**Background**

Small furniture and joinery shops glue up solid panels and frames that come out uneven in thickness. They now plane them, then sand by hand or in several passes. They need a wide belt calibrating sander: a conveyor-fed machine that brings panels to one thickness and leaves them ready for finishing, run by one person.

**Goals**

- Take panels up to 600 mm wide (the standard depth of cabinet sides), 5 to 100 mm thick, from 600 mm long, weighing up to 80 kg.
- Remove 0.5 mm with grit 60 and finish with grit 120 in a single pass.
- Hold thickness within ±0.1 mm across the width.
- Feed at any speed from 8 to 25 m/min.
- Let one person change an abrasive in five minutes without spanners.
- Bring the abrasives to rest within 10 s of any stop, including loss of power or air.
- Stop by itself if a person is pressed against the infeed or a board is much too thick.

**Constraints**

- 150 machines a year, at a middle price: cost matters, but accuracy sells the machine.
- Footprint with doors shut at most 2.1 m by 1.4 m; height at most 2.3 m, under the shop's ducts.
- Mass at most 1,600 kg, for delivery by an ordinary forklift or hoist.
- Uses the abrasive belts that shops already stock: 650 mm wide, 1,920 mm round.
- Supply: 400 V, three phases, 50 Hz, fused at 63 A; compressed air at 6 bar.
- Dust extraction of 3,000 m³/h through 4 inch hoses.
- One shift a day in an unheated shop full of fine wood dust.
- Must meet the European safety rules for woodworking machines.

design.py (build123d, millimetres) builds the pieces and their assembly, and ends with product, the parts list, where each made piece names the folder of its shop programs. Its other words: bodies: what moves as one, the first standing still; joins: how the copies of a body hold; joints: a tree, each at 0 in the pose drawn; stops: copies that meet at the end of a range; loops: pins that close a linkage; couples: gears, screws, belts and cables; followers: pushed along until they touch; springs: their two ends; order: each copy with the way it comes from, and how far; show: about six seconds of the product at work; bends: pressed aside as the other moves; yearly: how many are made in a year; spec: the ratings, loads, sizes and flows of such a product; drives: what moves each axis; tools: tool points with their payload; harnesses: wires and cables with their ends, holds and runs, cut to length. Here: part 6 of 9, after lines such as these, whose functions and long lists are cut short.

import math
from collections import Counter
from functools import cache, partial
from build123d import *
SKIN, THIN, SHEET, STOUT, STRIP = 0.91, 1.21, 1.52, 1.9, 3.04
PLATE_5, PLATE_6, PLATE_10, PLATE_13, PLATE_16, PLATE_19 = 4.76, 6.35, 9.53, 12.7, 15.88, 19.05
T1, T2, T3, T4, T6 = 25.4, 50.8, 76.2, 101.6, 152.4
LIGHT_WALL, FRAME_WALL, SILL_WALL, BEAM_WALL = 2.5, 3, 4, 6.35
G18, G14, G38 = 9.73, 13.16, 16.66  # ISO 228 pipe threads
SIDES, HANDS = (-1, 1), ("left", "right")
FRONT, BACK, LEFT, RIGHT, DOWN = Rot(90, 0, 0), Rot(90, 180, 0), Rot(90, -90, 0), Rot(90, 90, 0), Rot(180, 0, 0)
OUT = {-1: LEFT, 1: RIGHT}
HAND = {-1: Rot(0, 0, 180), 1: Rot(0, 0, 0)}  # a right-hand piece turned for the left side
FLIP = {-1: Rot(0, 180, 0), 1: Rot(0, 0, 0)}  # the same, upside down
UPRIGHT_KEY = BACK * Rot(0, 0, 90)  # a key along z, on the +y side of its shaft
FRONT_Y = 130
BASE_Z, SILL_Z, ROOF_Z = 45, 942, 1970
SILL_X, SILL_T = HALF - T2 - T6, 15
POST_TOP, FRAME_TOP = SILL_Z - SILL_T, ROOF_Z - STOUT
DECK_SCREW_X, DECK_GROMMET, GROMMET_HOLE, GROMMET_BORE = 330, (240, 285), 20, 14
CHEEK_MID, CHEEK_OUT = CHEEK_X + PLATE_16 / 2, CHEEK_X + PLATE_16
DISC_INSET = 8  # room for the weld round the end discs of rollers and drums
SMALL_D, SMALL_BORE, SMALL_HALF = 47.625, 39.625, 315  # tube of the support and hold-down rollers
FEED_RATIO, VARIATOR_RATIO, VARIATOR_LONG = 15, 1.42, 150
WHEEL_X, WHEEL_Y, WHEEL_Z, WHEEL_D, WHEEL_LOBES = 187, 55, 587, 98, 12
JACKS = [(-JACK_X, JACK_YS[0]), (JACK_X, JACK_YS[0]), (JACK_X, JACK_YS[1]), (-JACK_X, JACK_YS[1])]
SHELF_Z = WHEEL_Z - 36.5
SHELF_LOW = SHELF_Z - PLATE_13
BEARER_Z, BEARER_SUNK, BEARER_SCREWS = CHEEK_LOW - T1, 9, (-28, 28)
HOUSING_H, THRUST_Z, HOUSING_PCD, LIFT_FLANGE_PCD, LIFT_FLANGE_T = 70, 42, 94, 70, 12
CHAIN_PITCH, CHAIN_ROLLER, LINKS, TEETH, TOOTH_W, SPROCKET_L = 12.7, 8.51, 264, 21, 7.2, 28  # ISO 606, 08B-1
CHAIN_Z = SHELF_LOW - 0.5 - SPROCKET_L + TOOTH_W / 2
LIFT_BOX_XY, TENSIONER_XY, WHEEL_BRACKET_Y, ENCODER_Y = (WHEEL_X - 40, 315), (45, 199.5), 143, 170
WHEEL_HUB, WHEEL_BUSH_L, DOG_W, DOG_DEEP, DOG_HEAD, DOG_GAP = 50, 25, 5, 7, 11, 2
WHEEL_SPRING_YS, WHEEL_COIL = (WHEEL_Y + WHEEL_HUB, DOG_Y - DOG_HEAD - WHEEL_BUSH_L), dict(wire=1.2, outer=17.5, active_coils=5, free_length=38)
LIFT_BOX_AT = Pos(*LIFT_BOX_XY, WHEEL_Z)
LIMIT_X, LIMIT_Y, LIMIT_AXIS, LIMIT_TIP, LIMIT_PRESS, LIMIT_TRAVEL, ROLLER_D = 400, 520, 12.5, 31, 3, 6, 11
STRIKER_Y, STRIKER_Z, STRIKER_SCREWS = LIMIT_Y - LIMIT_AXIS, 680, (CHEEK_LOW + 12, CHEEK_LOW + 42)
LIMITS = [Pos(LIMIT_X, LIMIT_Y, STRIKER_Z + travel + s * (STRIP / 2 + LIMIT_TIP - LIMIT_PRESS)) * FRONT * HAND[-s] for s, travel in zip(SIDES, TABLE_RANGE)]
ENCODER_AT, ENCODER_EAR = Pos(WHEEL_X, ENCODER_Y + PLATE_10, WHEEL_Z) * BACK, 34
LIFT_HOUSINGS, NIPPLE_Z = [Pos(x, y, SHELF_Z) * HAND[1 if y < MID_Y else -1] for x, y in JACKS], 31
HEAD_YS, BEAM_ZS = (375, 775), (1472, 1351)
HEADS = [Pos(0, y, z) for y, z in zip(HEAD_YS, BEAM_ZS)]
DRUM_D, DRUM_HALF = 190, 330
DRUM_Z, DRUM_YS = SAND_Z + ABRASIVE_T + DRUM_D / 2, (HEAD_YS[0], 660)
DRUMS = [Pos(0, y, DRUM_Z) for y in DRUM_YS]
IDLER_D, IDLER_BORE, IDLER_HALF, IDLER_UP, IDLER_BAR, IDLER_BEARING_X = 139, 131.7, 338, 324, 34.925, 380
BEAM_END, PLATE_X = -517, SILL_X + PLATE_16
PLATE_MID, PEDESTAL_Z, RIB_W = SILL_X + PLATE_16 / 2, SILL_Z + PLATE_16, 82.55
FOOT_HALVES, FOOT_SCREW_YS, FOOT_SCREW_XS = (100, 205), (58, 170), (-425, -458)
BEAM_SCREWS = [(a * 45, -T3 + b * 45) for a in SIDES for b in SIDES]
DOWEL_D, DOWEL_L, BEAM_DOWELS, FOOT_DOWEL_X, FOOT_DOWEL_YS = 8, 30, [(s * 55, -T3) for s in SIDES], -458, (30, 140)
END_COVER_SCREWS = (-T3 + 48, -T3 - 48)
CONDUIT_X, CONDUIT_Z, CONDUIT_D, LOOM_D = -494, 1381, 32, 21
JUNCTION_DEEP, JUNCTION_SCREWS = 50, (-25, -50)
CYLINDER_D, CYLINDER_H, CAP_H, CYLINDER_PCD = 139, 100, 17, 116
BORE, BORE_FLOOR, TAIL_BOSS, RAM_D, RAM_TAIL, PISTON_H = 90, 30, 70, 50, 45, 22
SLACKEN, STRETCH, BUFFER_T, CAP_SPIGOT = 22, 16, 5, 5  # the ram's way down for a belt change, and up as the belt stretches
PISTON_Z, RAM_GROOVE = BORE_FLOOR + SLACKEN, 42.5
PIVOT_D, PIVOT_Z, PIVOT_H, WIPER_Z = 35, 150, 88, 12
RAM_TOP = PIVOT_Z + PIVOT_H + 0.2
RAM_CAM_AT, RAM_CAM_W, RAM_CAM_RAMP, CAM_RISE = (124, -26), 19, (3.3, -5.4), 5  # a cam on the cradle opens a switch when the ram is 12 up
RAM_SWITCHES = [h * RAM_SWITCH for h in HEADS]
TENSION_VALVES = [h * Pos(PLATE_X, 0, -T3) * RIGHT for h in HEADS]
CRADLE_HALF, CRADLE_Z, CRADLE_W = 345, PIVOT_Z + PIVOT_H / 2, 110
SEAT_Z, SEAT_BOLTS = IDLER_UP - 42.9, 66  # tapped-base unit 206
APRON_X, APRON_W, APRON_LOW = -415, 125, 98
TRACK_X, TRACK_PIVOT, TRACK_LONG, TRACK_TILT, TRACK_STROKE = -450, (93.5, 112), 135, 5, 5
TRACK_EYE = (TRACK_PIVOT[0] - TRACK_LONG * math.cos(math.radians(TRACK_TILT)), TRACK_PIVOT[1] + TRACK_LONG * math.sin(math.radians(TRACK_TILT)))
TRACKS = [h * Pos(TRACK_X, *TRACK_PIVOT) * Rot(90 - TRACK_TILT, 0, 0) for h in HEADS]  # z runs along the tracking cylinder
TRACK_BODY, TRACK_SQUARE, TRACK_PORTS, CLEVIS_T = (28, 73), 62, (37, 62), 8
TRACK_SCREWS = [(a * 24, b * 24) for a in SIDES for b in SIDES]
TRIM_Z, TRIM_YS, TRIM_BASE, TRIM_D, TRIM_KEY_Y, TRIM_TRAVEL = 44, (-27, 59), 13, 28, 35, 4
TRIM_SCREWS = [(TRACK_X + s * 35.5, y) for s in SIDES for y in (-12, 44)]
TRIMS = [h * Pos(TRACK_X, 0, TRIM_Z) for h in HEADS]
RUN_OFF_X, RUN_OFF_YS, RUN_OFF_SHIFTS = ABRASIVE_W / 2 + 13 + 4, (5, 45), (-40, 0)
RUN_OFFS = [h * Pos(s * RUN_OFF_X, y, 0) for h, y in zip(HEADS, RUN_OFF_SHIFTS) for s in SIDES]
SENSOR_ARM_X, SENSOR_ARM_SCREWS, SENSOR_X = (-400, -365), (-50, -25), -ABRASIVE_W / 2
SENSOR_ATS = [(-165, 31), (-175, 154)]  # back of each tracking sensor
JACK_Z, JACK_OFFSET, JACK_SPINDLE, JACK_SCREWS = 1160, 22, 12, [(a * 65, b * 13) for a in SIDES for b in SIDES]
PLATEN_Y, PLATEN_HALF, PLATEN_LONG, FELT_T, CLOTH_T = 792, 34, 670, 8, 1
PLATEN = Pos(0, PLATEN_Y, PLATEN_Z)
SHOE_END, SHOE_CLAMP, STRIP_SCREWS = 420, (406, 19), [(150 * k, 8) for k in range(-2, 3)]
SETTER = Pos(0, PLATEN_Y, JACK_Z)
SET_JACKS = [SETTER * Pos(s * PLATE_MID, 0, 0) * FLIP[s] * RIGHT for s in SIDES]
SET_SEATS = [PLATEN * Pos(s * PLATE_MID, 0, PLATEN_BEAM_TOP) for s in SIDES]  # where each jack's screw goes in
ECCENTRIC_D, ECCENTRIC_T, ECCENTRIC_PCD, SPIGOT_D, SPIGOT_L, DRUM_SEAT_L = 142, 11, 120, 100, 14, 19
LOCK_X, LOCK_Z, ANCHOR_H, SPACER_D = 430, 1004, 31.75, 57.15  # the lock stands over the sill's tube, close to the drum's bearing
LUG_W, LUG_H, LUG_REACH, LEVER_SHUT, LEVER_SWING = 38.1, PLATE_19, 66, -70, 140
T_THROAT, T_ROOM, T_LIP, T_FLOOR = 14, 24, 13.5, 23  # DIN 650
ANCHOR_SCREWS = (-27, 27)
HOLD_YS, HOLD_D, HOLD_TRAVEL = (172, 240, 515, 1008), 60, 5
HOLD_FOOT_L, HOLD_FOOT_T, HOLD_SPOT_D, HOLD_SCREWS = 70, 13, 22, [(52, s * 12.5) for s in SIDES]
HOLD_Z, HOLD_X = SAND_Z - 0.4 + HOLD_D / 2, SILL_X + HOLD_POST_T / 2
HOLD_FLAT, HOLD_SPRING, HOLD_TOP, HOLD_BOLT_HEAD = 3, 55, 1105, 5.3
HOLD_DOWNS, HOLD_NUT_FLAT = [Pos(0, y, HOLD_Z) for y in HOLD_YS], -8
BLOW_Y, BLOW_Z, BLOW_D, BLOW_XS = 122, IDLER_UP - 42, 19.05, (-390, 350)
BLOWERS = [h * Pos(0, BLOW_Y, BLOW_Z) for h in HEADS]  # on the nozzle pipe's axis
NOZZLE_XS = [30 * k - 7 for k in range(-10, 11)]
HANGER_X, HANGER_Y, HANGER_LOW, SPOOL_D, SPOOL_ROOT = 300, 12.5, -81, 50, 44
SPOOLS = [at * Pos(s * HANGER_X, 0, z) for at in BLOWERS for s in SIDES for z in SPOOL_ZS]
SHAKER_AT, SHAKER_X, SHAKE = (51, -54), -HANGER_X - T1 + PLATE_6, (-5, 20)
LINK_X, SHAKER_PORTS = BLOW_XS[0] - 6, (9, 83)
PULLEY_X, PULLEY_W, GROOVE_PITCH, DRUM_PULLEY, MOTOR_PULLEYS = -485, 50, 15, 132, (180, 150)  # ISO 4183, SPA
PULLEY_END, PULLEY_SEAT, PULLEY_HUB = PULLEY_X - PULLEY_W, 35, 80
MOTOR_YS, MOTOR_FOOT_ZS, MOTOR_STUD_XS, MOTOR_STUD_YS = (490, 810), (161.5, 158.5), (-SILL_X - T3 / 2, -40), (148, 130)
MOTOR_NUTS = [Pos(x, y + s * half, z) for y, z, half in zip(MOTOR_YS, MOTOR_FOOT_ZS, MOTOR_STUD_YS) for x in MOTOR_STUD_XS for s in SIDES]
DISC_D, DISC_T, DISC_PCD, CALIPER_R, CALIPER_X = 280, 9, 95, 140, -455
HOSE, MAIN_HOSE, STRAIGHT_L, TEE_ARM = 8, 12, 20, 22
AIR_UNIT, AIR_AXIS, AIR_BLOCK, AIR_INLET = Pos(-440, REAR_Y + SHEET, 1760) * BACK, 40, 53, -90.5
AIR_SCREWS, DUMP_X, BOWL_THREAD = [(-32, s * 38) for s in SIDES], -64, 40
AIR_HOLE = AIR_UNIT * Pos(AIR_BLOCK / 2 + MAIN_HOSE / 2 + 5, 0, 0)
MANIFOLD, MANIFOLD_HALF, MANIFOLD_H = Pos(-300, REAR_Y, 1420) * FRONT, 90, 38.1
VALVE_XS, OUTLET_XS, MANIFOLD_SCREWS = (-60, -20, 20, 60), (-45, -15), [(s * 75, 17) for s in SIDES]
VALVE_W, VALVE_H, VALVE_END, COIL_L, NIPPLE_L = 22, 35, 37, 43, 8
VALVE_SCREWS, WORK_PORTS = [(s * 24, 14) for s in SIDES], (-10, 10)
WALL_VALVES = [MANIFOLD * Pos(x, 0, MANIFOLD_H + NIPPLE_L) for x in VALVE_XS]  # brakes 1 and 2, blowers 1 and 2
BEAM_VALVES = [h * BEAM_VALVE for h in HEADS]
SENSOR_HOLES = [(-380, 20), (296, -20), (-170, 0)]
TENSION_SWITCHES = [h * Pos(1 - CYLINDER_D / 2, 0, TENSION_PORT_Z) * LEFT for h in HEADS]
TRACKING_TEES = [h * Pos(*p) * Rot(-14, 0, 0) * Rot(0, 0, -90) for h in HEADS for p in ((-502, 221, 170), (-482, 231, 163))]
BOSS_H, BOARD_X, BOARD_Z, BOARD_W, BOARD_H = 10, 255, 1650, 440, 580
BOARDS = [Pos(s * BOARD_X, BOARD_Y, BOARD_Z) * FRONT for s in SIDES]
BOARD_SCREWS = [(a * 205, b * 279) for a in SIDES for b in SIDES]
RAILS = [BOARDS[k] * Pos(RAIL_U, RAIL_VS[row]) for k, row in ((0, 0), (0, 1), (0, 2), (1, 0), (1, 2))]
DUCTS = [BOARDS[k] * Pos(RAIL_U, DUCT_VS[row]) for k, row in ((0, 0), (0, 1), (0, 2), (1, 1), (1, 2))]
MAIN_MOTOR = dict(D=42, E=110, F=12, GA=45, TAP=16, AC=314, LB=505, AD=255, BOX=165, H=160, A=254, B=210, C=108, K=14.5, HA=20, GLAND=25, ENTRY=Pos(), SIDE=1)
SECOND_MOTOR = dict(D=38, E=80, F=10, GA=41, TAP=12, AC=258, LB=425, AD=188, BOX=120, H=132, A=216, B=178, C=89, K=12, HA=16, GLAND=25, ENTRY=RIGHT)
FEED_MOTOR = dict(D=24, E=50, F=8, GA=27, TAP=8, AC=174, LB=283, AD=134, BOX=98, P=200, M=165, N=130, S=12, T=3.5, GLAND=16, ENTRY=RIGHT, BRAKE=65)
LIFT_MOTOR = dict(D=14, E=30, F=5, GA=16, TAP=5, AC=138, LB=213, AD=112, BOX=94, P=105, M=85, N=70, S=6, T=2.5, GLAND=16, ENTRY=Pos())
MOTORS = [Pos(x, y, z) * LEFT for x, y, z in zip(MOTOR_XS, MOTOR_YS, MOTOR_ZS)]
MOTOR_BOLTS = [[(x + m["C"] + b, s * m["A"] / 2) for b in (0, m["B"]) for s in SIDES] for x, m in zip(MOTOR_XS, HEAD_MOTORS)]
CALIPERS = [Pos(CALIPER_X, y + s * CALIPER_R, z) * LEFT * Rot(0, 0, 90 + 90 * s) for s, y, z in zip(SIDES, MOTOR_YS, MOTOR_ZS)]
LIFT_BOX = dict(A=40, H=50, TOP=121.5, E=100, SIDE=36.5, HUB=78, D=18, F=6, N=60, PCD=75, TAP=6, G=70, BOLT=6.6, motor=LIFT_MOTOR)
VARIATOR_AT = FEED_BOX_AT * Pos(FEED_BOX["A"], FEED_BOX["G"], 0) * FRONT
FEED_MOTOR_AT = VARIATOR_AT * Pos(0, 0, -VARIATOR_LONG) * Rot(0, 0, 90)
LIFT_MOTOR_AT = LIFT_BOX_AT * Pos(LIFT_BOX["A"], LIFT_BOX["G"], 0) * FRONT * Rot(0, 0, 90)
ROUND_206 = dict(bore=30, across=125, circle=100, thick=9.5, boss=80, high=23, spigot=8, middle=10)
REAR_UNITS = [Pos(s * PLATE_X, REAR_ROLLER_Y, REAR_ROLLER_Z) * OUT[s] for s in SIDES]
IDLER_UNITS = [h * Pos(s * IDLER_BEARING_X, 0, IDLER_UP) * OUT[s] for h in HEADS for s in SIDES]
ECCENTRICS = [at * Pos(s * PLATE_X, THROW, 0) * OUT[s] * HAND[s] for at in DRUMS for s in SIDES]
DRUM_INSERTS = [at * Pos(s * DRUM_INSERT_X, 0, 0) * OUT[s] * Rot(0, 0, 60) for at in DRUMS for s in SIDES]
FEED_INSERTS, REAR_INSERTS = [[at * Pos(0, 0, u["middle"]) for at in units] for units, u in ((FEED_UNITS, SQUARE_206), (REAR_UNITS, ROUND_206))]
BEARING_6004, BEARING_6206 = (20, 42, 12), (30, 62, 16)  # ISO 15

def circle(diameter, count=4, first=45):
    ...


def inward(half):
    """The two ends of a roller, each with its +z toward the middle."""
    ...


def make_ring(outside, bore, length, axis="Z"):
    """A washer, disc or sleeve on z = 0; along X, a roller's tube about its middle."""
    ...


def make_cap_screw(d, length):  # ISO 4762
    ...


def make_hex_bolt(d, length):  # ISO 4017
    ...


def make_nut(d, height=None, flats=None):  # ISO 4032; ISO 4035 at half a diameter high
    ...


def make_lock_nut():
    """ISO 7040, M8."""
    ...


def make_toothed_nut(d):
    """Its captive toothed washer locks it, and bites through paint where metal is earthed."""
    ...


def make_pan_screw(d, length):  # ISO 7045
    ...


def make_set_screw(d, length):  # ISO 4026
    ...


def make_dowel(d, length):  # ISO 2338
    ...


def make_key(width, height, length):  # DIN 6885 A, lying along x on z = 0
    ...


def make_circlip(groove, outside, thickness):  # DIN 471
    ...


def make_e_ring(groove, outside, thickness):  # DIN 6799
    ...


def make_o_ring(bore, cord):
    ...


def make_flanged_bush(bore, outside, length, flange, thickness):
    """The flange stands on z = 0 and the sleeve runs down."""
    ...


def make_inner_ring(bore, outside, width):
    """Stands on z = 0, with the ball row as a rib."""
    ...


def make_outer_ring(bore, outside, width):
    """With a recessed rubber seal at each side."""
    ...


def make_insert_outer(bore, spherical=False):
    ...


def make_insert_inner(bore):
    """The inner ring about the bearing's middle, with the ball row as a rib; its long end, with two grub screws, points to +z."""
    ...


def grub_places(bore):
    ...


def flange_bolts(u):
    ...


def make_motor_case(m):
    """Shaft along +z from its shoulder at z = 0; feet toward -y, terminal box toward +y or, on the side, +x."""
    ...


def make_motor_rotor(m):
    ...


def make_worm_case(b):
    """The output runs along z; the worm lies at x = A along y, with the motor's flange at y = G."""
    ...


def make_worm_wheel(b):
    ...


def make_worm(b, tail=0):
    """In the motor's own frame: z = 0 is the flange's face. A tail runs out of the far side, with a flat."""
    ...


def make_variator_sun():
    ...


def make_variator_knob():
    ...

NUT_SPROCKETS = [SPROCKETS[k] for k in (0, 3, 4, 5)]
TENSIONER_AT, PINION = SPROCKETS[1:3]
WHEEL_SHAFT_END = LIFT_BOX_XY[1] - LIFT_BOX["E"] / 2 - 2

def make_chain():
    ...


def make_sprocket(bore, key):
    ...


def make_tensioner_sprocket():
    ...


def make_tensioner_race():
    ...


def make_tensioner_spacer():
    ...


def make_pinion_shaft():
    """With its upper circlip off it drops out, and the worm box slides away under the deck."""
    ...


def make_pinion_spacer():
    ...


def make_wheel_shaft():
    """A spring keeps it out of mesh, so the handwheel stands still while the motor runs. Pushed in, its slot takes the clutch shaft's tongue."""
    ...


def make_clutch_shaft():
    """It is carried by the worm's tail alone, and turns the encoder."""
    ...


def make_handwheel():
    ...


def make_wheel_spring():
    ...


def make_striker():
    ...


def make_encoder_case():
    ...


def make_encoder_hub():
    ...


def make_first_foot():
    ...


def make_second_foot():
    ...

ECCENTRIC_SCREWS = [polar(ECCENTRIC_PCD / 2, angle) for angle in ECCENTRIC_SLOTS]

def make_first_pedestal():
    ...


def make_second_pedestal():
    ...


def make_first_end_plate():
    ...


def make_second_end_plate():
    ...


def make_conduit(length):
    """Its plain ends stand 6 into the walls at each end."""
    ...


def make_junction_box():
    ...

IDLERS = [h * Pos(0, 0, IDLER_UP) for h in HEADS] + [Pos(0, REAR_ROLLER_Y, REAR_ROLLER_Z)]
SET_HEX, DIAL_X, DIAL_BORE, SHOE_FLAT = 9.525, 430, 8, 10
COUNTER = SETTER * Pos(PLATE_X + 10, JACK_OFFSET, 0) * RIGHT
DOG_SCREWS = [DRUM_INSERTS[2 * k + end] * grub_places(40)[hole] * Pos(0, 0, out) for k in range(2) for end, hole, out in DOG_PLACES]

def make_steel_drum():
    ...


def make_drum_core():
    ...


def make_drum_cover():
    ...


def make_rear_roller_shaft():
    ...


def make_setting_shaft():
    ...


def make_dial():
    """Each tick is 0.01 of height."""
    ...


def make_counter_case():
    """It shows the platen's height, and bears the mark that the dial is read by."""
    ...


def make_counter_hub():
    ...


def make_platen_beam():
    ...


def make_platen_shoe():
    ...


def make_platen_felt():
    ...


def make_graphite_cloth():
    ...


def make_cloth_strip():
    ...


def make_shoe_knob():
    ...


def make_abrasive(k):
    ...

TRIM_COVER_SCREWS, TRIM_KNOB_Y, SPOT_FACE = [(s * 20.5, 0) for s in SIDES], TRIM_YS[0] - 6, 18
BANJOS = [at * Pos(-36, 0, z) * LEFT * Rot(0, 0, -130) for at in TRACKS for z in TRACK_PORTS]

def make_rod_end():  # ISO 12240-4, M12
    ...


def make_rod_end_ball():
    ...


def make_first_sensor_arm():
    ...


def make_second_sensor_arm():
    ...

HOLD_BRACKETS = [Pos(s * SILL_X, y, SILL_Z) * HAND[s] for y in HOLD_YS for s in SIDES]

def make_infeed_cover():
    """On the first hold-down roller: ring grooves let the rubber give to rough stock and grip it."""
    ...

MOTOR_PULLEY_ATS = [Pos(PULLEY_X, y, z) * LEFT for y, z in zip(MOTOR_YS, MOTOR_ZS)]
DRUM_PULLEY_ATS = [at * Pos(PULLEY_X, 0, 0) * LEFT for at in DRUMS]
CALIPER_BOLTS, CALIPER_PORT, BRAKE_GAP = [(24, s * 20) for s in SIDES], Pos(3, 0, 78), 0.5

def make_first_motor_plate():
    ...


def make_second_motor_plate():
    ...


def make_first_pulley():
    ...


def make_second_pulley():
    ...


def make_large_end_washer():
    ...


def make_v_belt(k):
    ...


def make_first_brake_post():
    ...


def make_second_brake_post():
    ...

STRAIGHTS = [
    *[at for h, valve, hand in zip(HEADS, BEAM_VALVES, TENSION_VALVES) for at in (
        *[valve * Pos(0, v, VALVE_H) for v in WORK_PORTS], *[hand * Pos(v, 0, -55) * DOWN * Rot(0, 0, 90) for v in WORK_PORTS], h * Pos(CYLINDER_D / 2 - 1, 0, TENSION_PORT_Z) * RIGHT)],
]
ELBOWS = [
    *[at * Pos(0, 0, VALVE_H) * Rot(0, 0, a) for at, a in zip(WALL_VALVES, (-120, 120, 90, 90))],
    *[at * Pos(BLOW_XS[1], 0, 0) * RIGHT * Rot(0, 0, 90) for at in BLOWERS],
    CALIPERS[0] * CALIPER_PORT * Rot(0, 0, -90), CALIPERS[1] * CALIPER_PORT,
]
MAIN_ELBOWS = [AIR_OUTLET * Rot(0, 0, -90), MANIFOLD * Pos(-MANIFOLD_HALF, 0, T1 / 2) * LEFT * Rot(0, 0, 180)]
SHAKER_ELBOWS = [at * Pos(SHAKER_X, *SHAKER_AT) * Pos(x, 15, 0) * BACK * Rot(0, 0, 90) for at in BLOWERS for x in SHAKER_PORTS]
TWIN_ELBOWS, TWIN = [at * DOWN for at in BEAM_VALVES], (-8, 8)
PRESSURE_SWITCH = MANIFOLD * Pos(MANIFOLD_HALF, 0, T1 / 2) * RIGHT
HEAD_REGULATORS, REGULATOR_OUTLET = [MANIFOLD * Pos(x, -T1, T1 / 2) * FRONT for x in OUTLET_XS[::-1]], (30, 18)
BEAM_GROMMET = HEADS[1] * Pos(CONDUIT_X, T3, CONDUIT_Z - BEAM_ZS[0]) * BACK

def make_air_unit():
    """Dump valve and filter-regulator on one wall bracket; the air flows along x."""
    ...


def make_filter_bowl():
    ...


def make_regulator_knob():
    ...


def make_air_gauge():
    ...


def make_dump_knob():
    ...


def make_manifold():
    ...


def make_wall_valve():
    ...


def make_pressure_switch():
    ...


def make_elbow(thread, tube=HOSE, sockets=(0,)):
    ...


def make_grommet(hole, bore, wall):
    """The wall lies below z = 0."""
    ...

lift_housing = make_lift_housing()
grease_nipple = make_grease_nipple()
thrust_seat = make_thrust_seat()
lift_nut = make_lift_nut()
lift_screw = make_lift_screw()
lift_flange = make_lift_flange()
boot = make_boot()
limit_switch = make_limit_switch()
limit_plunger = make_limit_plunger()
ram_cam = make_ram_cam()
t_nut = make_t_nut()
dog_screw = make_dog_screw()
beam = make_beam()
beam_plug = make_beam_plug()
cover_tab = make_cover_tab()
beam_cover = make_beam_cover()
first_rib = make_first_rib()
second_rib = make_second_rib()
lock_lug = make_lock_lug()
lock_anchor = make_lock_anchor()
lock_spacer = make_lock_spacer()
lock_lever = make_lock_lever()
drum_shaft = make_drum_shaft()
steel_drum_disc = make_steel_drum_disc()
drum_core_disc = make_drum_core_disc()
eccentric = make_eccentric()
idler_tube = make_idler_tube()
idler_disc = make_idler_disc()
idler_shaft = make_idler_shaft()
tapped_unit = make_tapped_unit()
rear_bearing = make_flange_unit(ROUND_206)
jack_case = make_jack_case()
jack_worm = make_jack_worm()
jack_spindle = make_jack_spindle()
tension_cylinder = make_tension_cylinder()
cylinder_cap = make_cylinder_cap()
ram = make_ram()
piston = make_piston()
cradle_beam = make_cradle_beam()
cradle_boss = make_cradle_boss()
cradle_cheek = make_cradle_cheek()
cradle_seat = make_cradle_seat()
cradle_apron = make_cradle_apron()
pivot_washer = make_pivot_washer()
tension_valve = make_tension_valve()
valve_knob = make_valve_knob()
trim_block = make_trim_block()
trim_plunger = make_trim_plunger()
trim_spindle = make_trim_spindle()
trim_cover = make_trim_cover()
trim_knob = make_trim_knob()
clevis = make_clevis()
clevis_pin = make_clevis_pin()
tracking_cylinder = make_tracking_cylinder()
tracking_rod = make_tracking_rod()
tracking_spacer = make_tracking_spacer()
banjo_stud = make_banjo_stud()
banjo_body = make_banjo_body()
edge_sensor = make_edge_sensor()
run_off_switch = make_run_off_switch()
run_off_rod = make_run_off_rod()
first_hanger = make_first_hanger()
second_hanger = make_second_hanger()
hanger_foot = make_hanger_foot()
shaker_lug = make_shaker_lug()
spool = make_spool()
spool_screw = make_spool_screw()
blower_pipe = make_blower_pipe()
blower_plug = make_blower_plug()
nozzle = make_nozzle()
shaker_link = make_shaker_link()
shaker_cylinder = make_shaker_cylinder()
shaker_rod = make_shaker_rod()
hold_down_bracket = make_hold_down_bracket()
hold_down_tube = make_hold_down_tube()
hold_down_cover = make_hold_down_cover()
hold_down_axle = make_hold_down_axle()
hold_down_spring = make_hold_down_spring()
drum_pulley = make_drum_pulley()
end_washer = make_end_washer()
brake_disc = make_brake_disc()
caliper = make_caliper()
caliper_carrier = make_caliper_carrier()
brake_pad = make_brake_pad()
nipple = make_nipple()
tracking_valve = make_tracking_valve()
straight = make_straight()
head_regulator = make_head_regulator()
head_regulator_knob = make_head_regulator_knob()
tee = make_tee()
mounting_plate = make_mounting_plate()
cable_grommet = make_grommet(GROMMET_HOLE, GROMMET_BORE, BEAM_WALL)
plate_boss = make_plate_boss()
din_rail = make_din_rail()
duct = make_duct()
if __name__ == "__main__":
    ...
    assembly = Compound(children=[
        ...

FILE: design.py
        FEED_MOTOR_AT * make_variator_sun(),  # Variator sun-1
        VARIATOR_AT * Pos(115, 0, -VARIATOR_LONG / 2) * RIGHT * make_variator_knob(),  # Variator knob-1
        *[VARIATOR_AT * Pos(u, v, -12) * DOWN * make_hex_bolt(10, 25) for u, v in circle(FEED_MOTOR["M"])],  # Hex bolt M10x25
        FEED_MOTOR_AT * make_motor_case(FEED_MOTOR),  # Feed motor case-1
        FEED_MOTOR_AT * make_motor_rotor(FEED_MOTOR),  # Feed motor shaft-1
        *[FEED_MOTOR_AT * Pos(u, v, -11) * DOWN * make_hex_bolt(10, 20) for u, v in circle(FEED_MOTOR["M"])],  # Hex bolt M10x20
        *[at * lift_housing for at in LIFT_HOUSINGS],  # Lift housing
        *[at * Pos(u, v, 13) * make_cap_screw(8, 25) for at in LIFT_HOUSINGS for u, v in circle(HOUSING_PCD)],  # Cap screw M8x25
        *[at * Pos(0, -37, NIPPLE_Z) * FRONT * grease_nipple for at in LIFT_HOUSINGS],  # Grease nipple
        *[at * Pos(0, 0, THRUST_Z) * thrust_seat for at in LIFT_HOUSINGS],  # Thrust seat
        *[at * Pos(0, 0, THRUST_Z + 9) * make_ring(60, 40, 4) for at in LIFT_HOUSINGS],  # Thrust washer
        *[at * Pos(0, 0, SHELF_Z - CHAIN_Z) * lift_nut for at in NUT_SPROCKETS],  # Lift nut
        *[at * Pos(0, 16, 10) * UPRIGHT_KEY * make_key(8, 7, 20) for at in NUT_SPROCKETS],  # Nut key
        *[at * make_sprocket(40, 8) for at in NUT_SPROCKETS],  # Nut sprocket
        *[at * Pos(0, 0, -TOOTH_W / 2) * DOWN * make_circlip(37.5, 47, 1.75) for at in NUT_SPROCKETS],  # Nut circlip
        *[Pos(x, y, BEARER_Z) * lift_screw for x, y in JACKS],  # Lift screw
        *[Pos(x, y, BEARER_Z) * lift_flange for x, y in JACKS],  # Lift flange
        *[Pos(x + u, y + v, BEARER_Z - LIFT_FLANGE_T) * DOWN * make_cap_screw(8, 25) for x, y in JACKS for u, v in circle(LIFT_FLANGE_PCD)],  # Cap screw M8x25
        *[at * Pos(0, 0, HOUSING_H) * boot for at in LIFT_HOUSINGS],  # Boot
        Pos(0, 0, CHAIN_Z) * make_chain(),  # Chain-1
        LIFT_BOX_AT * make_worm_case(LIFT_BOX),  # Lift box case-1
        PINION * Pos(0, 0, WHEEL_Z - CHAIN_Z) * make_worm_wheel(LIFT_BOX),  # Lift box wheel-1
        LIFT_MOTOR_AT * make_worm(LIFT_BOX, 24),  # Lift box worm-1
        *[Pos(*LIFT_BOX_XY, SHELF_LOW) * Pos(u, v) * DOWN * make_cap_screw(6, 20) for u, v in circle(LIFT_BOX["PCD"])],  # Cap screw M6x20
        LIFT_MOTOR_AT * make_motor_case(LIFT_MOTOR),  # Lift motor case-1
        LIFT_MOTOR_AT * make_motor_rotor(LIFT_MOTOR),  # Lift motor shaft-1
        *[LIFT_MOTOR_AT * Pos(u, v, 0.06 * LIFT_MOTOR["P"]) * make_hex_bolt(6, 16) for u, v in circle(LIFT_MOTOR["M"])],  # Hex bolt M6x16
        PINION * make_pinion_shaft(),  # Pinion shaft-1
        PINION * Pos(0, 5.5, 45) * UPRIGHT_KEY * make_key(6, 6, 90),  # Pinion key-1
        PINION * make_sprocket(18, 6),  # Pinion-1
        PINION * Pos(0, 0, SPROCKET_L - TOOTH_W / 2) * make_pinion_spacer(),  # Pinion spacer-1
        *[PINION * at * make_circlip(17, 22, 1.2) for at in (Pos(0, 0, -TOOTH_W / 2) * DOWN, Pos(0, 0, WHEEL_Z + LIFT_BOX["HUB"] / 2 - CHAIN_Z))],  # Pinion circlip
        TENSIONER_AT * make_tensioner_sprocket(),  # Tensioner sprocket-1
        TENSIONER_AT * make_tensioner_race(),  # Tensioner race-1
        TENSIONER_AT * Pos(0, 0, 9) * make_tensioner_spacer(),  # Tensioner spacer-1
        TENSIONER_AT * Pos(0, 0, -9) * DOWN * make_hex_bolt(16, 65),  # Hex bolt M16x65
        Pos(*TENSIONER_XY, SHELF_Z) * make_nut(16),  # Nut M16
        Pos(WHEEL_X, 0, WHEEL_Z) * BACK * make_wheel_shaft(),  # Wheel shaft-1
        Pos(WHEEL_X, WHEEL_SPRING_YS[0], WHEEL_Z) * BACK * make_wheel_spring(),  # Wheel spring-1
        Pos(WHEEL_X, 0, WHEEL_Z) * BACK * make_clutch_shaft(),  # Clutch shaft-1
        Pos(WHEEL_X, WHEEL_SHAFT_END - 10, WHEEL_Z + 10.5) * make_set_screw(6, 6),  # Grub screw M6x6
        Pos(WHEEL_X, WHEEL_SPRING_YS[1], WHEEL_Z) * BACK * make_ring(20, 14, WHEEL_BUSH_L),  # Wheel bush-1
        Pos(WHEEL_X, WHEEL_Y, WHEEL_Z) * FRONT * make_handwheel(),  # Handwheel-1
        Pos(WHEEL_X, WHEEL_Y + 38, WHEEL_Z + 12) * make_set_screw(6, 6),  # Grub screw M6x6
        Pos(CHEEK_OUT, STRIKER_Y, 0) * make_striker(),  # Striker-1
        *[Pos(CHEEK_OUT + STRIP, STRIKER_Y, z) * RIGHT * make_cap_screw(6, 16) for z in STRIKER_SCREWS],  # Cap screw M6x16
        *[at * limit_switch for at in LIMITS],  # Limit switch
        *[at * Pos(0, 0, LIMIT_AXIS) * BACK * limit_plunger for at in LIMITS],  # Limit plunger
        *[at * Pos(s * 10, 0, 30) * make_cap_screw(4, 40) for at in LIMITS for s in SIDES],  # Cap screw M4x40
        ENCODER_AT * make_encoder_case(),  # Encoder case-1
        ENCODER_AT * make_encoder_hub(),  # Encoder hub-1
        ENCODER_AT * Pos(0, 11, 42.5) * BACK * make_set_screw(4, 4),  # Grub screw M4x4
        *[ENCODER_AT * Pos(s * ENCODER_EAR, 0, 0.8) * make_cap_screw(4, 12) for s in SIDES],  # Cap screw M4x12
        *[h * beam for h in HEADS],  # Beam
        *[h * Pos(SILL_X, 0, 0) * beam_plug for h in HEADS],  # Beam plug
        *[h * Pos(BEAM_END, 0, -T3) * Rot(a, 0, 0) * cover_tab for h in HEADS for a in (0, 180)],  # Cover tab
        *[h * Pos(BEAM_END, 0, 0) * beam_cover for h in HEADS],  # Beam cover
        *[h * Pos(BEAM_END - STRIP, 0, z) * LEFT * make_pan_screw(6, 10) for h in HEADS for z in END_COVER_SCREWS],  # Pan screw M6x10
        Pos(0, HEAD_YS[0], SILL_Z) * make_first_foot(),  # First foot-1
        Pos(0, HEAD_YS[1], SILL_Z) * make_second_foot(),  # Second foot-1
        *[Pos(x, y + s * v, PEDESTAL_Z) * make_hex_bolt(12, 30) for y, v in zip(HEAD_YS, FOOT_SCREW_YS) for x in FOOT_SCREW_XS for s in SIDES],  # Hex bolt M12x30
        *[Pos(FOOT_DOWEL_X, y + s * v, PEDESTAL_Z) * DOWN * make_dowel(DOWEL_D, DOWEL_L) for y, v in zip(HEAD_YS, FOOT_DOWEL_YS) for s in SIDES],  # Dowel 8x30
        Pos(-PLATE_MID, HEAD_YS[0], DRUM_Z) * make_first_pedestal(),  # First pedestal-1
        Pos(-PLATE_MID, HEAD_YS[1], DRUM_Z) * make_second_pedestal(),  # Second pedestal-1
        *[Pos(-PLATE_X - RIB_W / 2, HEAD_YS[0], PEDESTAL_Z) * HAND[s] * first_rib for s in SIDES],  # First rib
        *[Pos(-PLATE_X - RIB_W / 2, HEAD_YS[1], DRUM_Z) * HAND[s] * second_rib for s in SIDES],  # Second rib
        Pos(PLATE_MID, HEAD_YS[0], DRUM_Z) * make_first_end_plate(),  # First end plate-1
        Pos(PLATE_MID, HEAD_YS[1], DRUM_Z) * make_second_end_plate(),  # Second end plate-1
        *[h * Pos(PLATE_X, y, z) * RIGHT * make_hex_bolt(12, 30) for h in HEADS for y, z in BEAM_SCREWS],  # Hex bolt M12x30
        *[h * Pos(PLATE_X, y, z) * LEFT * make_dowel(DOWEL_D, DOWEL_L) for h in HEADS for y, z in BEAM_DOWELS],  # Dowel 8x30
        *[Pos(LOCK_X, y, LOCK_Z) * lock_lug for y in DRUM_YS],  # Lock lug
        *[Pos(LOCK_X, y, SILL_Z) * lock_anchor for y in DRUM_YS],  # Lock anchor
        *[Pos(LOCK_X, y + v, SILL_Z + ANCHOR_H - T_LIP) * make_cap_screw(8, 30) for y in DRUM_YS for v in ANCHOR_SCREWS],  # Cap screw M8x30
        *[Pos(LOCK_X, y, SILL_Z + ANCHOR_H) * lock_spacer for y in DRUM_YS],  # Lock spacer
        *[Pos(LOCK_X, y, LOCK_Z + LUG_H) * Rot(0, 0, LEVER_SHUT) * lock_lever for y in DRUM_YS],  # Lock lever
        *[Pos(LOCK_X, y, SILL_Z + ANCHOR_H - T_LIP) * t_nut for y in DRUM_YS],  # T-nut
        Pos(CONDUIT_X, FRONT_Y, CONDUIT_Z) * BACK * make_conduit(HEAD_YS[0] - T3 - FRONT_Y),  # Front conduit-1
        Pos(CONDUIT_X, HEAD_YS[0] + T3, CONDUIT_Z) * BACK * make_conduit(HEAD_YS[1] - HEAD_YS[0] - T6 - JUNCTION_DEEP),  # Rear conduit-1
        HEADS[1] * Pos(CONDUIT_X, -T3, 0) * make_junction_box(),  # Junction box-1
        *[HEADS[1] * Pos(CONDUIT_X, -T3 - JUNCTION_DEEP, z) * FRONT * make_cap_screw(5, 60) for z in JUNCTION_SCREWS],  # Cap screw M5x60
        *[at * drum_shaft for at in DRUMS],  # Drum shaft
        DRUMS[0] * make_steel_drum(),  # Steel drum-1
        *[DRUMS[0] * end * steel_drum_disc for end in inward(DRUM_HALF - DISC_INSET)],  # Steel drum disc
        DRUMS[1] * make_drum_core(),  # Drum core-1
        *[DRUMS[1] * end * drum_core_disc for end in inward(DRUM_HALF - DISC_INSET)],  # Drum core disc
        DRUMS[1] * make_drum_cover(),  # Drum cover-1
        *[at * eccentric for at in ECCENTRICS],  # Eccentric
        *[at * make_insert_outer(40, spherical=True) for at in DRUM_INSERTS],  # Drum bearing outer
        *[at * make_insert_inner(40) for at in DRUM_INSERTS],  # Drum bearing inner
        *[at * dog_screw for at in DOG_SCREWS],  # Dog screw
        *[at * Pos(u, v, ECCENTRIC_T) * make_cap_screw(10, 25) for at in ECCENTRICS for u, v in ECCENTRIC_SCREWS],  # Cap screw M10x25
        *[at * idler_tube for at in IDLERS],  # Idler tube
        *[at * end * idler_disc for at in IDLERS for end in inward(IDLER_HALF - DISC_INSET)],  # Idler disc
        *[at * idler_shaft for at in IDLERS[:2]],  # Idler shaft
        IDLERS[2] * make_rear_roller_shaft(),  # Rear roller shaft-1
        *[at * tapped_unit for at in IDLER_UNITS],  # Idler bearing
        *[at * make_insert_outer(30) for at in IDLER_UNITS],  # Insert bearing outer
        *[at * make_insert_inner(30) for at in IDLER_UNITS],  # Insert bearing inner
        *[at * grub * make_set_screw(6, 6) for at in IDLER_UNITS for grub in grub_places(30)],  # Grub screw M6x6
        *[h * Pos(s * IDLER_BEARING_X, v * SEAT_BOLTS / 2, SEAT_Z - PLATE_10) * DOWN * make_cap_screw(14, 25) for h in HEADS for s in SIDES for v in SIDES],  # Cap screw M14x25
        *[at * rear_bearing for at in REAR_UNITS],  # Rear bearing
        *[at * make_insert_outer(30) for at in REAR_INSERTS],  # Insert bearing outer
        *[at * make_insert_inner(30) for at in REAR_INSERTS],  # Insert bearing inner
        *[at * grub * make_set_screw(6, 6) for at in REAR_INSERTS for grub in grub_places(30)],  # Grub screw M6x6
        *[at * bolt * make_cap_screw(10, 25) for at in REAR_UNITS for bolt in flange_bolts(ROUND_206)],  # Cap screw M10x25
        *[at * jack_case for at in SET_JACKS],  # Jack case
        *[at * Pos(JACK_OFFSET, 0, 0) * jack_worm for at in SET_JACKS],  # Jack worm
        *[at * jack_spindle for at in SET_SEATS],  # Jack spindle
        *[at * make_nut(JACK_SPINDLE, 6) for at in SET_SEATS],  # Thin nut M12
        *[at * Pos(u, v, PLATE_16 / 2 + 10) * make_cap_screw(6, 20) for at in SET_JACKS for u, v in JACK_SCREWS],  # Cap screw M6x20
        SETTER * Pos(0, JACK_OFFSET, 0) * make_setting_shaft(),  # Setting shaft-1
        SETTER * Pos(-PLATE_MID - 25, JACK_OFFSET, -SET_HEX / 2 - 4) * DOWN * make_set_screw(4, 4),  # Grub screw M4x4
        COUNTER * make_counter_case(),  # Counter case-1
        COUNTER * make_counter_hub(),  # Counter hub-1
        SETTER * Pos(DIAL_X, JACK_OFFSET, 0) * RIGHT * make_dial(),  # Dial-1
        SETTER * Pos(DIAL_X + 14, JACK_OFFSET, DIAL_BORE / 2 + 5) * make_set_screw(6, 6),  # Grub screw M6x6
        PLATEN * make_platen_beam(),  # Platen beam-1
        PLATEN * make_platen_shoe(),  # Platen shoe-1
        PLATEN * make_platen_felt(),  # Platen felt-1
        PLATEN * make_graphite_cloth(),  # Graphite cloth-1
        PLATEN * Pos(0, PLATEN_HALF + CLOTH_T, 0) * make_cloth_strip(),  # Cloth strip-1
        *[PLATEN * Pos(x, PLATEN_HALF + CLOTH_T + STRIP, z) * BACK * make_pan_screw(4, 10) for x, z in STRIP_SCREWS],  # Pan screw M4x10
        PLATEN * Pos(SHOE_CLAMP[0], -SHOE_FLAT - 25, SHOE_CLAMP[1]) * FRONT * make_shoe_knob(),  # Shoe knob-1
        Pos(0, 0, 0) * make_abrasive(0),  # First abrasive-1
        Pos(0, 0, 0) * make_abrasive(1),  # Second abrasive-1
        *[h * tension_cylinder for h in HEADS],  # Tension cylinder
        *[h * Pos(0, 0, CYLINDER_H) * cylinder_cap for h in HEADS],  # Cylinder cap
        *[h * Pos(u, v, CYLINDER_H + CAP_H - 8.5) * make_cap_screw(8, 120) for h in HEADS for u, v in circle(CYLINDER_PCD)],  # Cap screw M8x120
        *[h * ram for h in HEADS],  # Ram
        *[h * Pos(0, 0, PISTON_Z) * piston for h in HEADS],  # Piston
        *[h * Pos(0, 0, PISTON_Z + 2) * DOWN * make_circlip(RAM_GROOVE, 53, 1.75) for h in HEADS],  # Piston circlip
        *[h * Pos(0, 0, CYLINDER_H - CAP_SPIGOT - BUFFER_T) * make_ring(78, 52, BUFFER_T) for h in HEADS],  # Ram buffer
        *[h * Pos(0, 0, PISTON_Z + 12) * make_o_ring(83, 3.5) for h in HEADS],  # Piston seal
        *[h * Pos(0, 0, 15) * make_o_ring(RAM_TAIL, 3) for h in HEADS],  # Ram seal
        *[h * Pos(0, 0, CYLINDER_H + WIPER_Z) * make_o_ring(RAM_D, 3) for h in HEADS],  # Ram wiper
        *[h * Pos(0, 0, CRADLE_Z) * cradle_beam for h in HEADS],  # Cradle beam
        *[h * Pos(0, 0, PIVOT_Z + 3) * cradle_boss for h in HEADS],  # Cradle boss
        *[h * Pos(s * CRADLE_HALF, 0, 0) * HAND[s] * cradle_cheek for h in HEADS for s in SIDES],  # Cradle cheek
        *[h * Pos(s * IDLER_BEARING_X, 0, SEAT_Z) * HAND[s] * cradle_seat for h in HEADS for s in SIDES],  # Cradle seat
        *[h * Pos(APRON_X, 0, 0) * cradle_apron for h in HEADS],  # Cradle apron
        *[h * Pos(*RAM_CAM_AT) * ram_cam for h in HEADS],  # Ram cam
        *[h * Pos(0, 0, CRADLE_Z + s * (PIVOT_H / 2 - 3)) * FLIP[s] * make_flanged_bush(PIVOT_D, 41, 25, 47, 3) for h in HEADS for s in SIDES],  # Pivot bush
        *[h * Pos(0, 0, RAM_TOP) * pivot_washer for h in HEADS],  # Pivot washer
        *[h * Pos(0, 0, RAM_TOP + PLATE_5) * make_hex_bolt(10, 20) for h in HEADS],  # Hex bolt M10x20
        *[at * tension_valve for at in TENSION_VALVES],  # Tension valve
        *[at * valve_knob for at in TENSION_VALVES],  # Valve knob
        *[at * Pos(0, s * 37, 2) * make_pan_screw(4, 10) for at in TENSION_VALVES for s in SIDES],  # Pan screw M4x10
        *[h * Pos(TRACK_X, 0, 0) * trim_block for h in HEADS],  # Trim block
        *[h * Pos(x, y, TRIM_BASE) * make_ring(16, 8.4, 1.6) for h in HEADS for x, y in TRIM_SCREWS],  # Washer M8
        *[h * Pos(x, y, TRIM_BASE + 1.6) * make_cap_screw(8, 25) for h in HEADS for x, y in TRIM_SCREWS],  # Cap screw M8x25
        *[at * BACK * trim_plunger for at in TRIMS],  # Trim plunger
        *[at * Pos(-25, TRIM_KEY_Y, 0) * LEFT * make_hex_bolt(8, 16) for at in TRIMS],  # Hex bolt M8x16
        *[at * BACK * trim_spindle for at in TRIMS],  # Trim spindle
        *[at * Pos(0, TRIM_YS[0], 0) * FRONT * trim_cover for at in TRIMS],  # Trim cover
        *[at * Pos(u, TRIM_YS[0] - PLATE_5, v) * FRONT * make_cap_screw(4, 12) for at in TRIMS for u, v in TRIM_COVER_SCREWS],  # Cap screw M4x12
        *[at * Pos(0, TRIM_KNOB_Y, 0) * FRONT * trim_knob for at in TRIMS],  # Trim knob

        *[at * Pos(0, TRIM_KNOB_Y - 8, 11) * make_set_screw(6, 6) for at in TRIMS],  # Grub screw M6x6
        *[at * Pos(0, TRACK_PIVOT[0], -12) * DOWN * make_hex_bolt(12, 45) for at in TRIMS],  # Pivot eye bolt
        *[at * Pos(0, TRACK_PIVOT[0], 12) * make_nut(12, 6) for at in TRIMS],  # Thin nut M12x1.25
        *[h * Pos(TRACK_X, *TRACK_PIVOT) * make_rod_end() for h in HEADS],  # Rod end
        *[at * make_rod_end_ball() for at in TRACKS],  # Rod end ball
        *[at * clevis for at in TRACKS],  # Clevis
        *[at * Pos(u, v, TRACK_BODY[0] - CLEVIS_T) * DOWN * make_cap_screw(6, 20) for at in TRACKS for u, v in TRACK_SCREWS],  # Cap screw M6x20
        *[at * RIGHT * clevis_pin for at in TRACKS],  # Clevis pin
        *[at * Pos(16.15, 0, 0) * RIGHT * make_e_ring(9, 18.5, 1.1) for at in TRACKS],  # Clevis circlip
        *[at * tracking_cylinder for at in TRACKS],  # Tracking cylinder
        *[at * tracking_rod for at in TRACKS],  # Tracking rod
        *[at * Pos(0, 0, TRACK_LONG - 56) * make_nut(12, 6) for at in TRACKS],  # Thin nut M12x1.25
        *[at * Pos(0, 0, TRACK_LONG) * make_rod_end() for at in TRACKS],  # Rod end
        *[at * Pos(0, 0, TRACK_LONG) * make_rod_end_ball() for at in TRACKS],  # Rod end ball
        *[h * Pos(APRON_X, *TRACK_EYE) * LEFT * tracking_spacer for h in HEADS],  # Tracking spacer
        *[h * Pos(TRACK_X - 8, *TRACK_EYE) * LEFT * make_hex_bolt(12, 65) for h in HEADS],  # Hex bolt M12x65
        *[h * Pos(APRON_X + PLATE_10 + 6 * n, *TRACK_EYE) * RIGHT * make_nut(12, 6) for h in HEADS for n in range(2)],  # Thin nut M12
        *[at * banjo_stud for at in BANJOS],  # Banjo stud
        *[at * banjo_body for at in BANJOS],  # Banjo body
        HEADS[0] * make_first_sensor_arm(),  # First sensor arm-1
        HEADS[1] * make_second_sensor_arm(),  # Second sensor arm-1
        *[h * Pos(sum(SENSOR_ARM_X) / 2, y, STRIP) * make_cap_screw(6, 16) for h in HEADS for y in SENSOR_ARM_SCREWS],  # Cap screw M6x16
        *[h * Pos(SENSOR_X, y, z) * BACK * edge_sensor for h, (y, z) in zip(HEADS, SENSOR_ATS)],  # Edge sensor
        *[h * Pos(SENSOR_X, y - STRIP, z + s * 19) * FRONT * make_cap_screw(4, 12) for h, (y, z) in zip(HEADS, SENSOR_ATS) for s in SIDES],  # Cap screw M4x12
        *[at * run_off_switch for at in RUN_OFFS],  # Run-off switch
        *[at * run_off_rod for at in RUN_OFFS],  # Run-off rod
        *[at * Pos(0, y, 28) * make_cap_screw(4, 40) for at in RUN_OFFS for y in RUN_OFF_YS],  # Cap screw M4x40
        *[at * limit_switch for at in RAM_SWITCHES],  # Limit switch
        *[at * Pos(0, 0, LIMIT_AXIS) * BACK * Rot(0, 0, 90) * limit_plunger for at in RAM_SWITCHES],  # Limit plunger
        *[at * Pos(s * 10, 0, 30) * make_cap_screw(4, 40) for at in RAM_SWITCHES for s in SIDES],  # Cap screw M4x40
        *[BLOWERS[0] * Pos(s * HANGER_X, HANGER_Y, 0) * first_hanger for s in SIDES],  # First hanger
        *[BLOWERS[1] * Pos(s * HANGER_X, HANGER_Y, 0) * second_hanger for s in SIDES],  # Second hanger
        *[Pos(s * HANGER_X, y + BLOW_Y + HANGER_Y - 4, FRAME_TOP) * hanger_foot for y in HEAD_YS for s in SIDES],  # Hanger foot
        *[at * Pos(SHAKER_X, 0, 0) * shaker_lug for at in BLOWERS],  # Shaker lug
        *[at * FRONT * spool for at in SPOOLS],  # Spool
        *[at * Pos(0, HANGER_Y, 0) * FRONT * spool_screw for at in SPOOLS],  # Spool screw
        *[at * blower_pipe for at in BLOWERS],  # Blower pipe
        *[at * Pos(BLOW_XS[0], 0, 0) * LEFT * blower_plug for at in BLOWERS],  # Blower plug
        *[at * Pos(x, -BLOW_D / 2, 0) * FRONT * nozzle for at in BLOWERS for x in NOZZLE_XS],  # Nozzle
        *[at * Pos(LINK_X, 0, 0) * shaker_link for at in BLOWERS],  # Shaker link
        *[at * Pos(LINK_X - PLATE_5, 0, 0) * LEFT * make_lock_nut() for at in BLOWERS],  # Lock nut M8
        *[at * Pos(SHAKER_X, *SHAKER_AT) * LEFT * shaker_cylinder for at in BLOWERS],  # Shaker cylinder
        *[at * Pos(SHAKER_X, *SHAKER_AT) * LEFT * shaker_rod for at in BLOWERS],  # Shaker rod
        *[at * Pos(SHAKER_X - PLATE_6, *SHAKER_AT) * LEFT * make_nut(22, 8, 30) for at in BLOWERS],  # Shaker nut
        *[at * Pos(LINK_X - PLATE_5 / 2 - s * PLATE_5 / 2, *SHAKER_AT) * OUT[-s] * make_nut(10, 5) for at in BLOWERS for s in SIDES],  # Thin nut M10x1.25
        *[at * hold_down_bracket for at in HOLD_BRACKETS],  # Hold-down bracket
        *[at * Pos(u, v, HOLD_FOOT_T) * make_hex_bolt(10, 25) for at in HOLD_BRACKETS for u, v in HOLD_SCREWS],  # Hex bolt M10x25
        *[at * hold_down_tube for at in HOLD_DOWNS],  # Hold-down tube
        HOLD_DOWNS[0] * make_infeed_cover(),  # Infeed cover-1
        *[at * hold_down_cover for at in HOLD_DOWNS[1:]],  # Hold-down cover
        *[at * hold_down_axle for at in HOLD_DOWNS],  # Hold-down axle
        *[at * end * make_inner_ring(*BEARING_6004) for at in HOLD_DOWNS for end in inward(SMALL_HALF)],  # Small bearing inner
        *[at * end * make_outer_ring(*BEARING_6004) for at in HOLD_DOWNS for end in inward(SMALL_HALF)],  # Small bearing outer
        *[at * Pos(s * HOLD_X, 0, HOLD_FLAT) * hold_down_spring for at in HOLD_DOWNS for s in SIDES],  # Hold-down spring
        *[Pos(s * HOLD_X, y, HOLD_TOP) * make_hex_bolt(8, 100) for y in HOLD_YS for s in SIDES],  # Hex bolt M8x100
        *[at * Pos(s * HOLD_X, 0, HOLD_NUT_FLAT) * DOWN * make_lock_nut() for at in HOLD_DOWNS for s in SIDES],  # Lock nut M8
        Pos(0, MOTOR_YS[0], MOTOR_FOOT_ZS[0]) * make_first_motor_plate(),  # First motor plate-1
        Pos(0, MOTOR_YS[1], MOTOR_FOOT_ZS[1]) * make_second_motor_plate(),  # Second motor plate-1
        *[at * Pos(0, 0, -PLATE_13) * DOWN * make_nut(16, 8) for at in MOTOR_NUTS],  # Thin nut M16
        *[at * make_nut(16) for at in MOTOR_NUTS],  # Nut M16
        MOTORS[0] * make_motor_case(MAIN_MOTOR),  # First motor case-1
        MOTORS[0] * make_motor_rotor(MAIN_MOTOR),  # First motor shaft-1
        MOTORS[1] * make_motor_case(SECOND_MOTOR),  # Second motor case-1
        MOTORS[1] * make_motor_rotor(SECOND_MOTOR),  # Second motor shaft-1
        *[Pos(x, MOTOR_YS[0] + v, MOTOR_FOOT_ZS[0] + MAIN_MOTOR["HA"]) * make_hex_bolt(12, 30) for x, v in MOTOR_BOLTS[0]],  # Hex bolt M12x30
        *[Pos(x, MOTOR_YS[1] + v, MOTOR_FOOT_ZS[1] + SECOND_MOTOR["HA"]) * make_hex_bolt(10, 25) for x, v in MOTOR_BOLTS[1]],  # Hex bolt M10x25
        MOTOR_PULLEY_ATS[0] * make_first_pulley(),  # First pulley-1
        MOTOR_PULLEY_ATS[1] * make_second_pulley(),  # Second pulley-1
        *[at * drum_pulley for at in DRUM_PULLEY_ATS],  # Drum pulley
        *[at * Pos(PULLEY_X - PULLEY_W / 2, 0, PULLEY_SEAT / 2 - 5) * make_key(10, 8, 40) for at in DRUMS],  # Drum key
        MOTOR_PULLEY_ATS[0] * Pos(0, 0, PULLEY_W) * make_large_end_washer(),  # Large end washer-1
        MOTOR_PULLEY_ATS[0] * Pos(0, 0, PULLEY_W + PLATE_6) * make_hex_bolt(16, 35),  # Hex bolt M16x35
        *[at * Pos(0, 0, PULLEY_W) * end_washer for at in DRUM_PULLEY_ATS + MOTOR_PULLEY_ATS[1:]],  # End washer
        *[at * Pos(0, 0, PULLEY_W + PLATE_6) * make_hex_bolt(12, 30) for at in DRUM_PULLEY_ATS + MOTOR_PULLEY_ATS[1:]],  # Hex bolt M12x30
        Pos(PULLEY_X - PULLEY_W / 2, 0, 0) * RIGHT * make_v_belt(0),  # First V-belt-1
        Pos(PULLEY_X - PULLEY_W / 2, 0, 0) * RIGHT * make_v_belt(1),  # Second V-belt-1
        *[at * brake_disc for at in MOTOR_PULLEY_ATS],  # Brake disc
        *[at * Pos(u, v, -DISC_T) * DOWN * make_cap_screw(8, 20) for at in MOTOR_PULLEY_ATS for u, v in circle(DISC_PCD)],  # Cap screw M8x20
        CALIPERS[0] * make_first_brake_post(),  # First brake post-1
        CALIPERS[1] * make_second_brake_post(),  # Second brake post-1
        *[at * caliper for at in CALIPERS],  # Caliper
        *[at * caliper_carrier for at in CALIPERS],  # Caliper carrier
        *[at * brake_pad for at in CALIPERS],  # Brake pad
        *[at * Pos(u, v, -PLATE_10) * DOWN * make_hex_bolt(10, 20) for at in CALIPERS for u, v in CALIPER_BOLTS],  # Hex bolt M10x20
        AIR_UNIT * make_air_unit(),  # Air unit-1
        AIR_UNIT * Pos(0, 0, AIR_AXIS) * FRONT * make_filter_bowl(),  # Filter bowl-1
        AIR_UNIT * Pos(0, 0, AIR_AXIS) * BACK * make_regulator_knob(),  # Regulator knob-1
        AIR_UNIT * Pos(0, 0, AIR_AXIS + AIR_BLOCK / 2) * make_air_gauge(),  # Air gauge-1
        AIR_UNIT * Pos(DUMP_X, 0, AIR_AXIS) * BACK * make_dump_knob(),  # Dump knob-1
        *[AIR_UNIT * Pos(u, v, 4) * make_cap_screw(6, 16) for u, v in AIR_SCREWS],  # Cap screw M6x16
        *[AIR_UNIT * Pos(u, v, -SHEET) * DOWN * make_toothed_nut(6) for u, v in AIR_SCREWS],  # Nut M6
        AIR_HOLE * make_grommet(GROMMET_HOLE, GROMMET_BORE, SHEET),  # Wall grommet
        MANIFOLD * make_manifold(),  # Manifold-1
        *[MANIFOLD * Pos(u, v, -SHEET) * DOWN * make_pan_screw(6, 10) for u, v in MANIFOLD_SCREWS],  # Pan screw M6x10
        *[at * make_pressure_switch() for at in [PRESSURE_SWITCH, *TENSION_SWITCHES]],  # Pressure switch
        *[MANIFOLD * Pos(x, 0, MANIFOLD_H) * nipple for x in VALVE_XS],  # Nipple
        WALL_VALVES[0] * make_wall_valve(),  # Solenoid valve
        *[at * make_wall_valve() for at in WALL_VALVES[1:]],  # Solenoid valve
        *[at * tracking_valve for at in BEAM_VALVES],  # Tracking valve
        *[at * Pos(VALVE_W / 2, u, v) * RIGHT * make_cap_screw(4, 40) for at in BEAM_VALVES for u, v in VALVE_SCREWS],  # Cap screw M4x40
        *[at * straight for at in STRAIGHTS],  # Straight fitting
        *[at * head_regulator for at in HEAD_REGULATORS],  # Head regulator
        *[at * head_regulator_knob for at in HEAD_REGULATORS],  # Head regulator knob
        *[at * make_elbow(G14) for at in ELBOWS],  # Elbow
        *[at * make_elbow(G38, MAIN_HOSE) for at in MAIN_ELBOWS],  # Main elbow
        *[at * make_elbow(G18) for at in SHAKER_ELBOWS],  # Shaker elbow
        *[at * make_elbow(G14, HOSE, TWIN) for at in TWIN_ELBOWS],  # Twin elbow
        *[at * tee for at in TRACKING_TEES],  # Tee
        BEAM_GROMMET * make_grommet(CONDUIT_D - 3, 22, BEAM_WALL),  # Beam grommet-1
        *[h * Pos(p) * cable_grommet for h in HEADS for p in SENSOR_HOLES],  # Cable grommet
        *[at * mounting_plate for at in BOARDS],  # Mounting plate
        *[at * Pos(u, v, -STRIP - BOSS_H) * plate_boss for at in BOARDS for u, v in BOARD_SCREWS],  # Plate boss
        *[at * Pos(u, v) * make_pan_screw(6, 10) for at in BOARDS for u, v in BOARD_SCREWS],  # Pan screw M6x10
        *[at * din_rail for at in RAILS],  # DIN rail
        *[at * duct for at in DUCTS],  # Duct
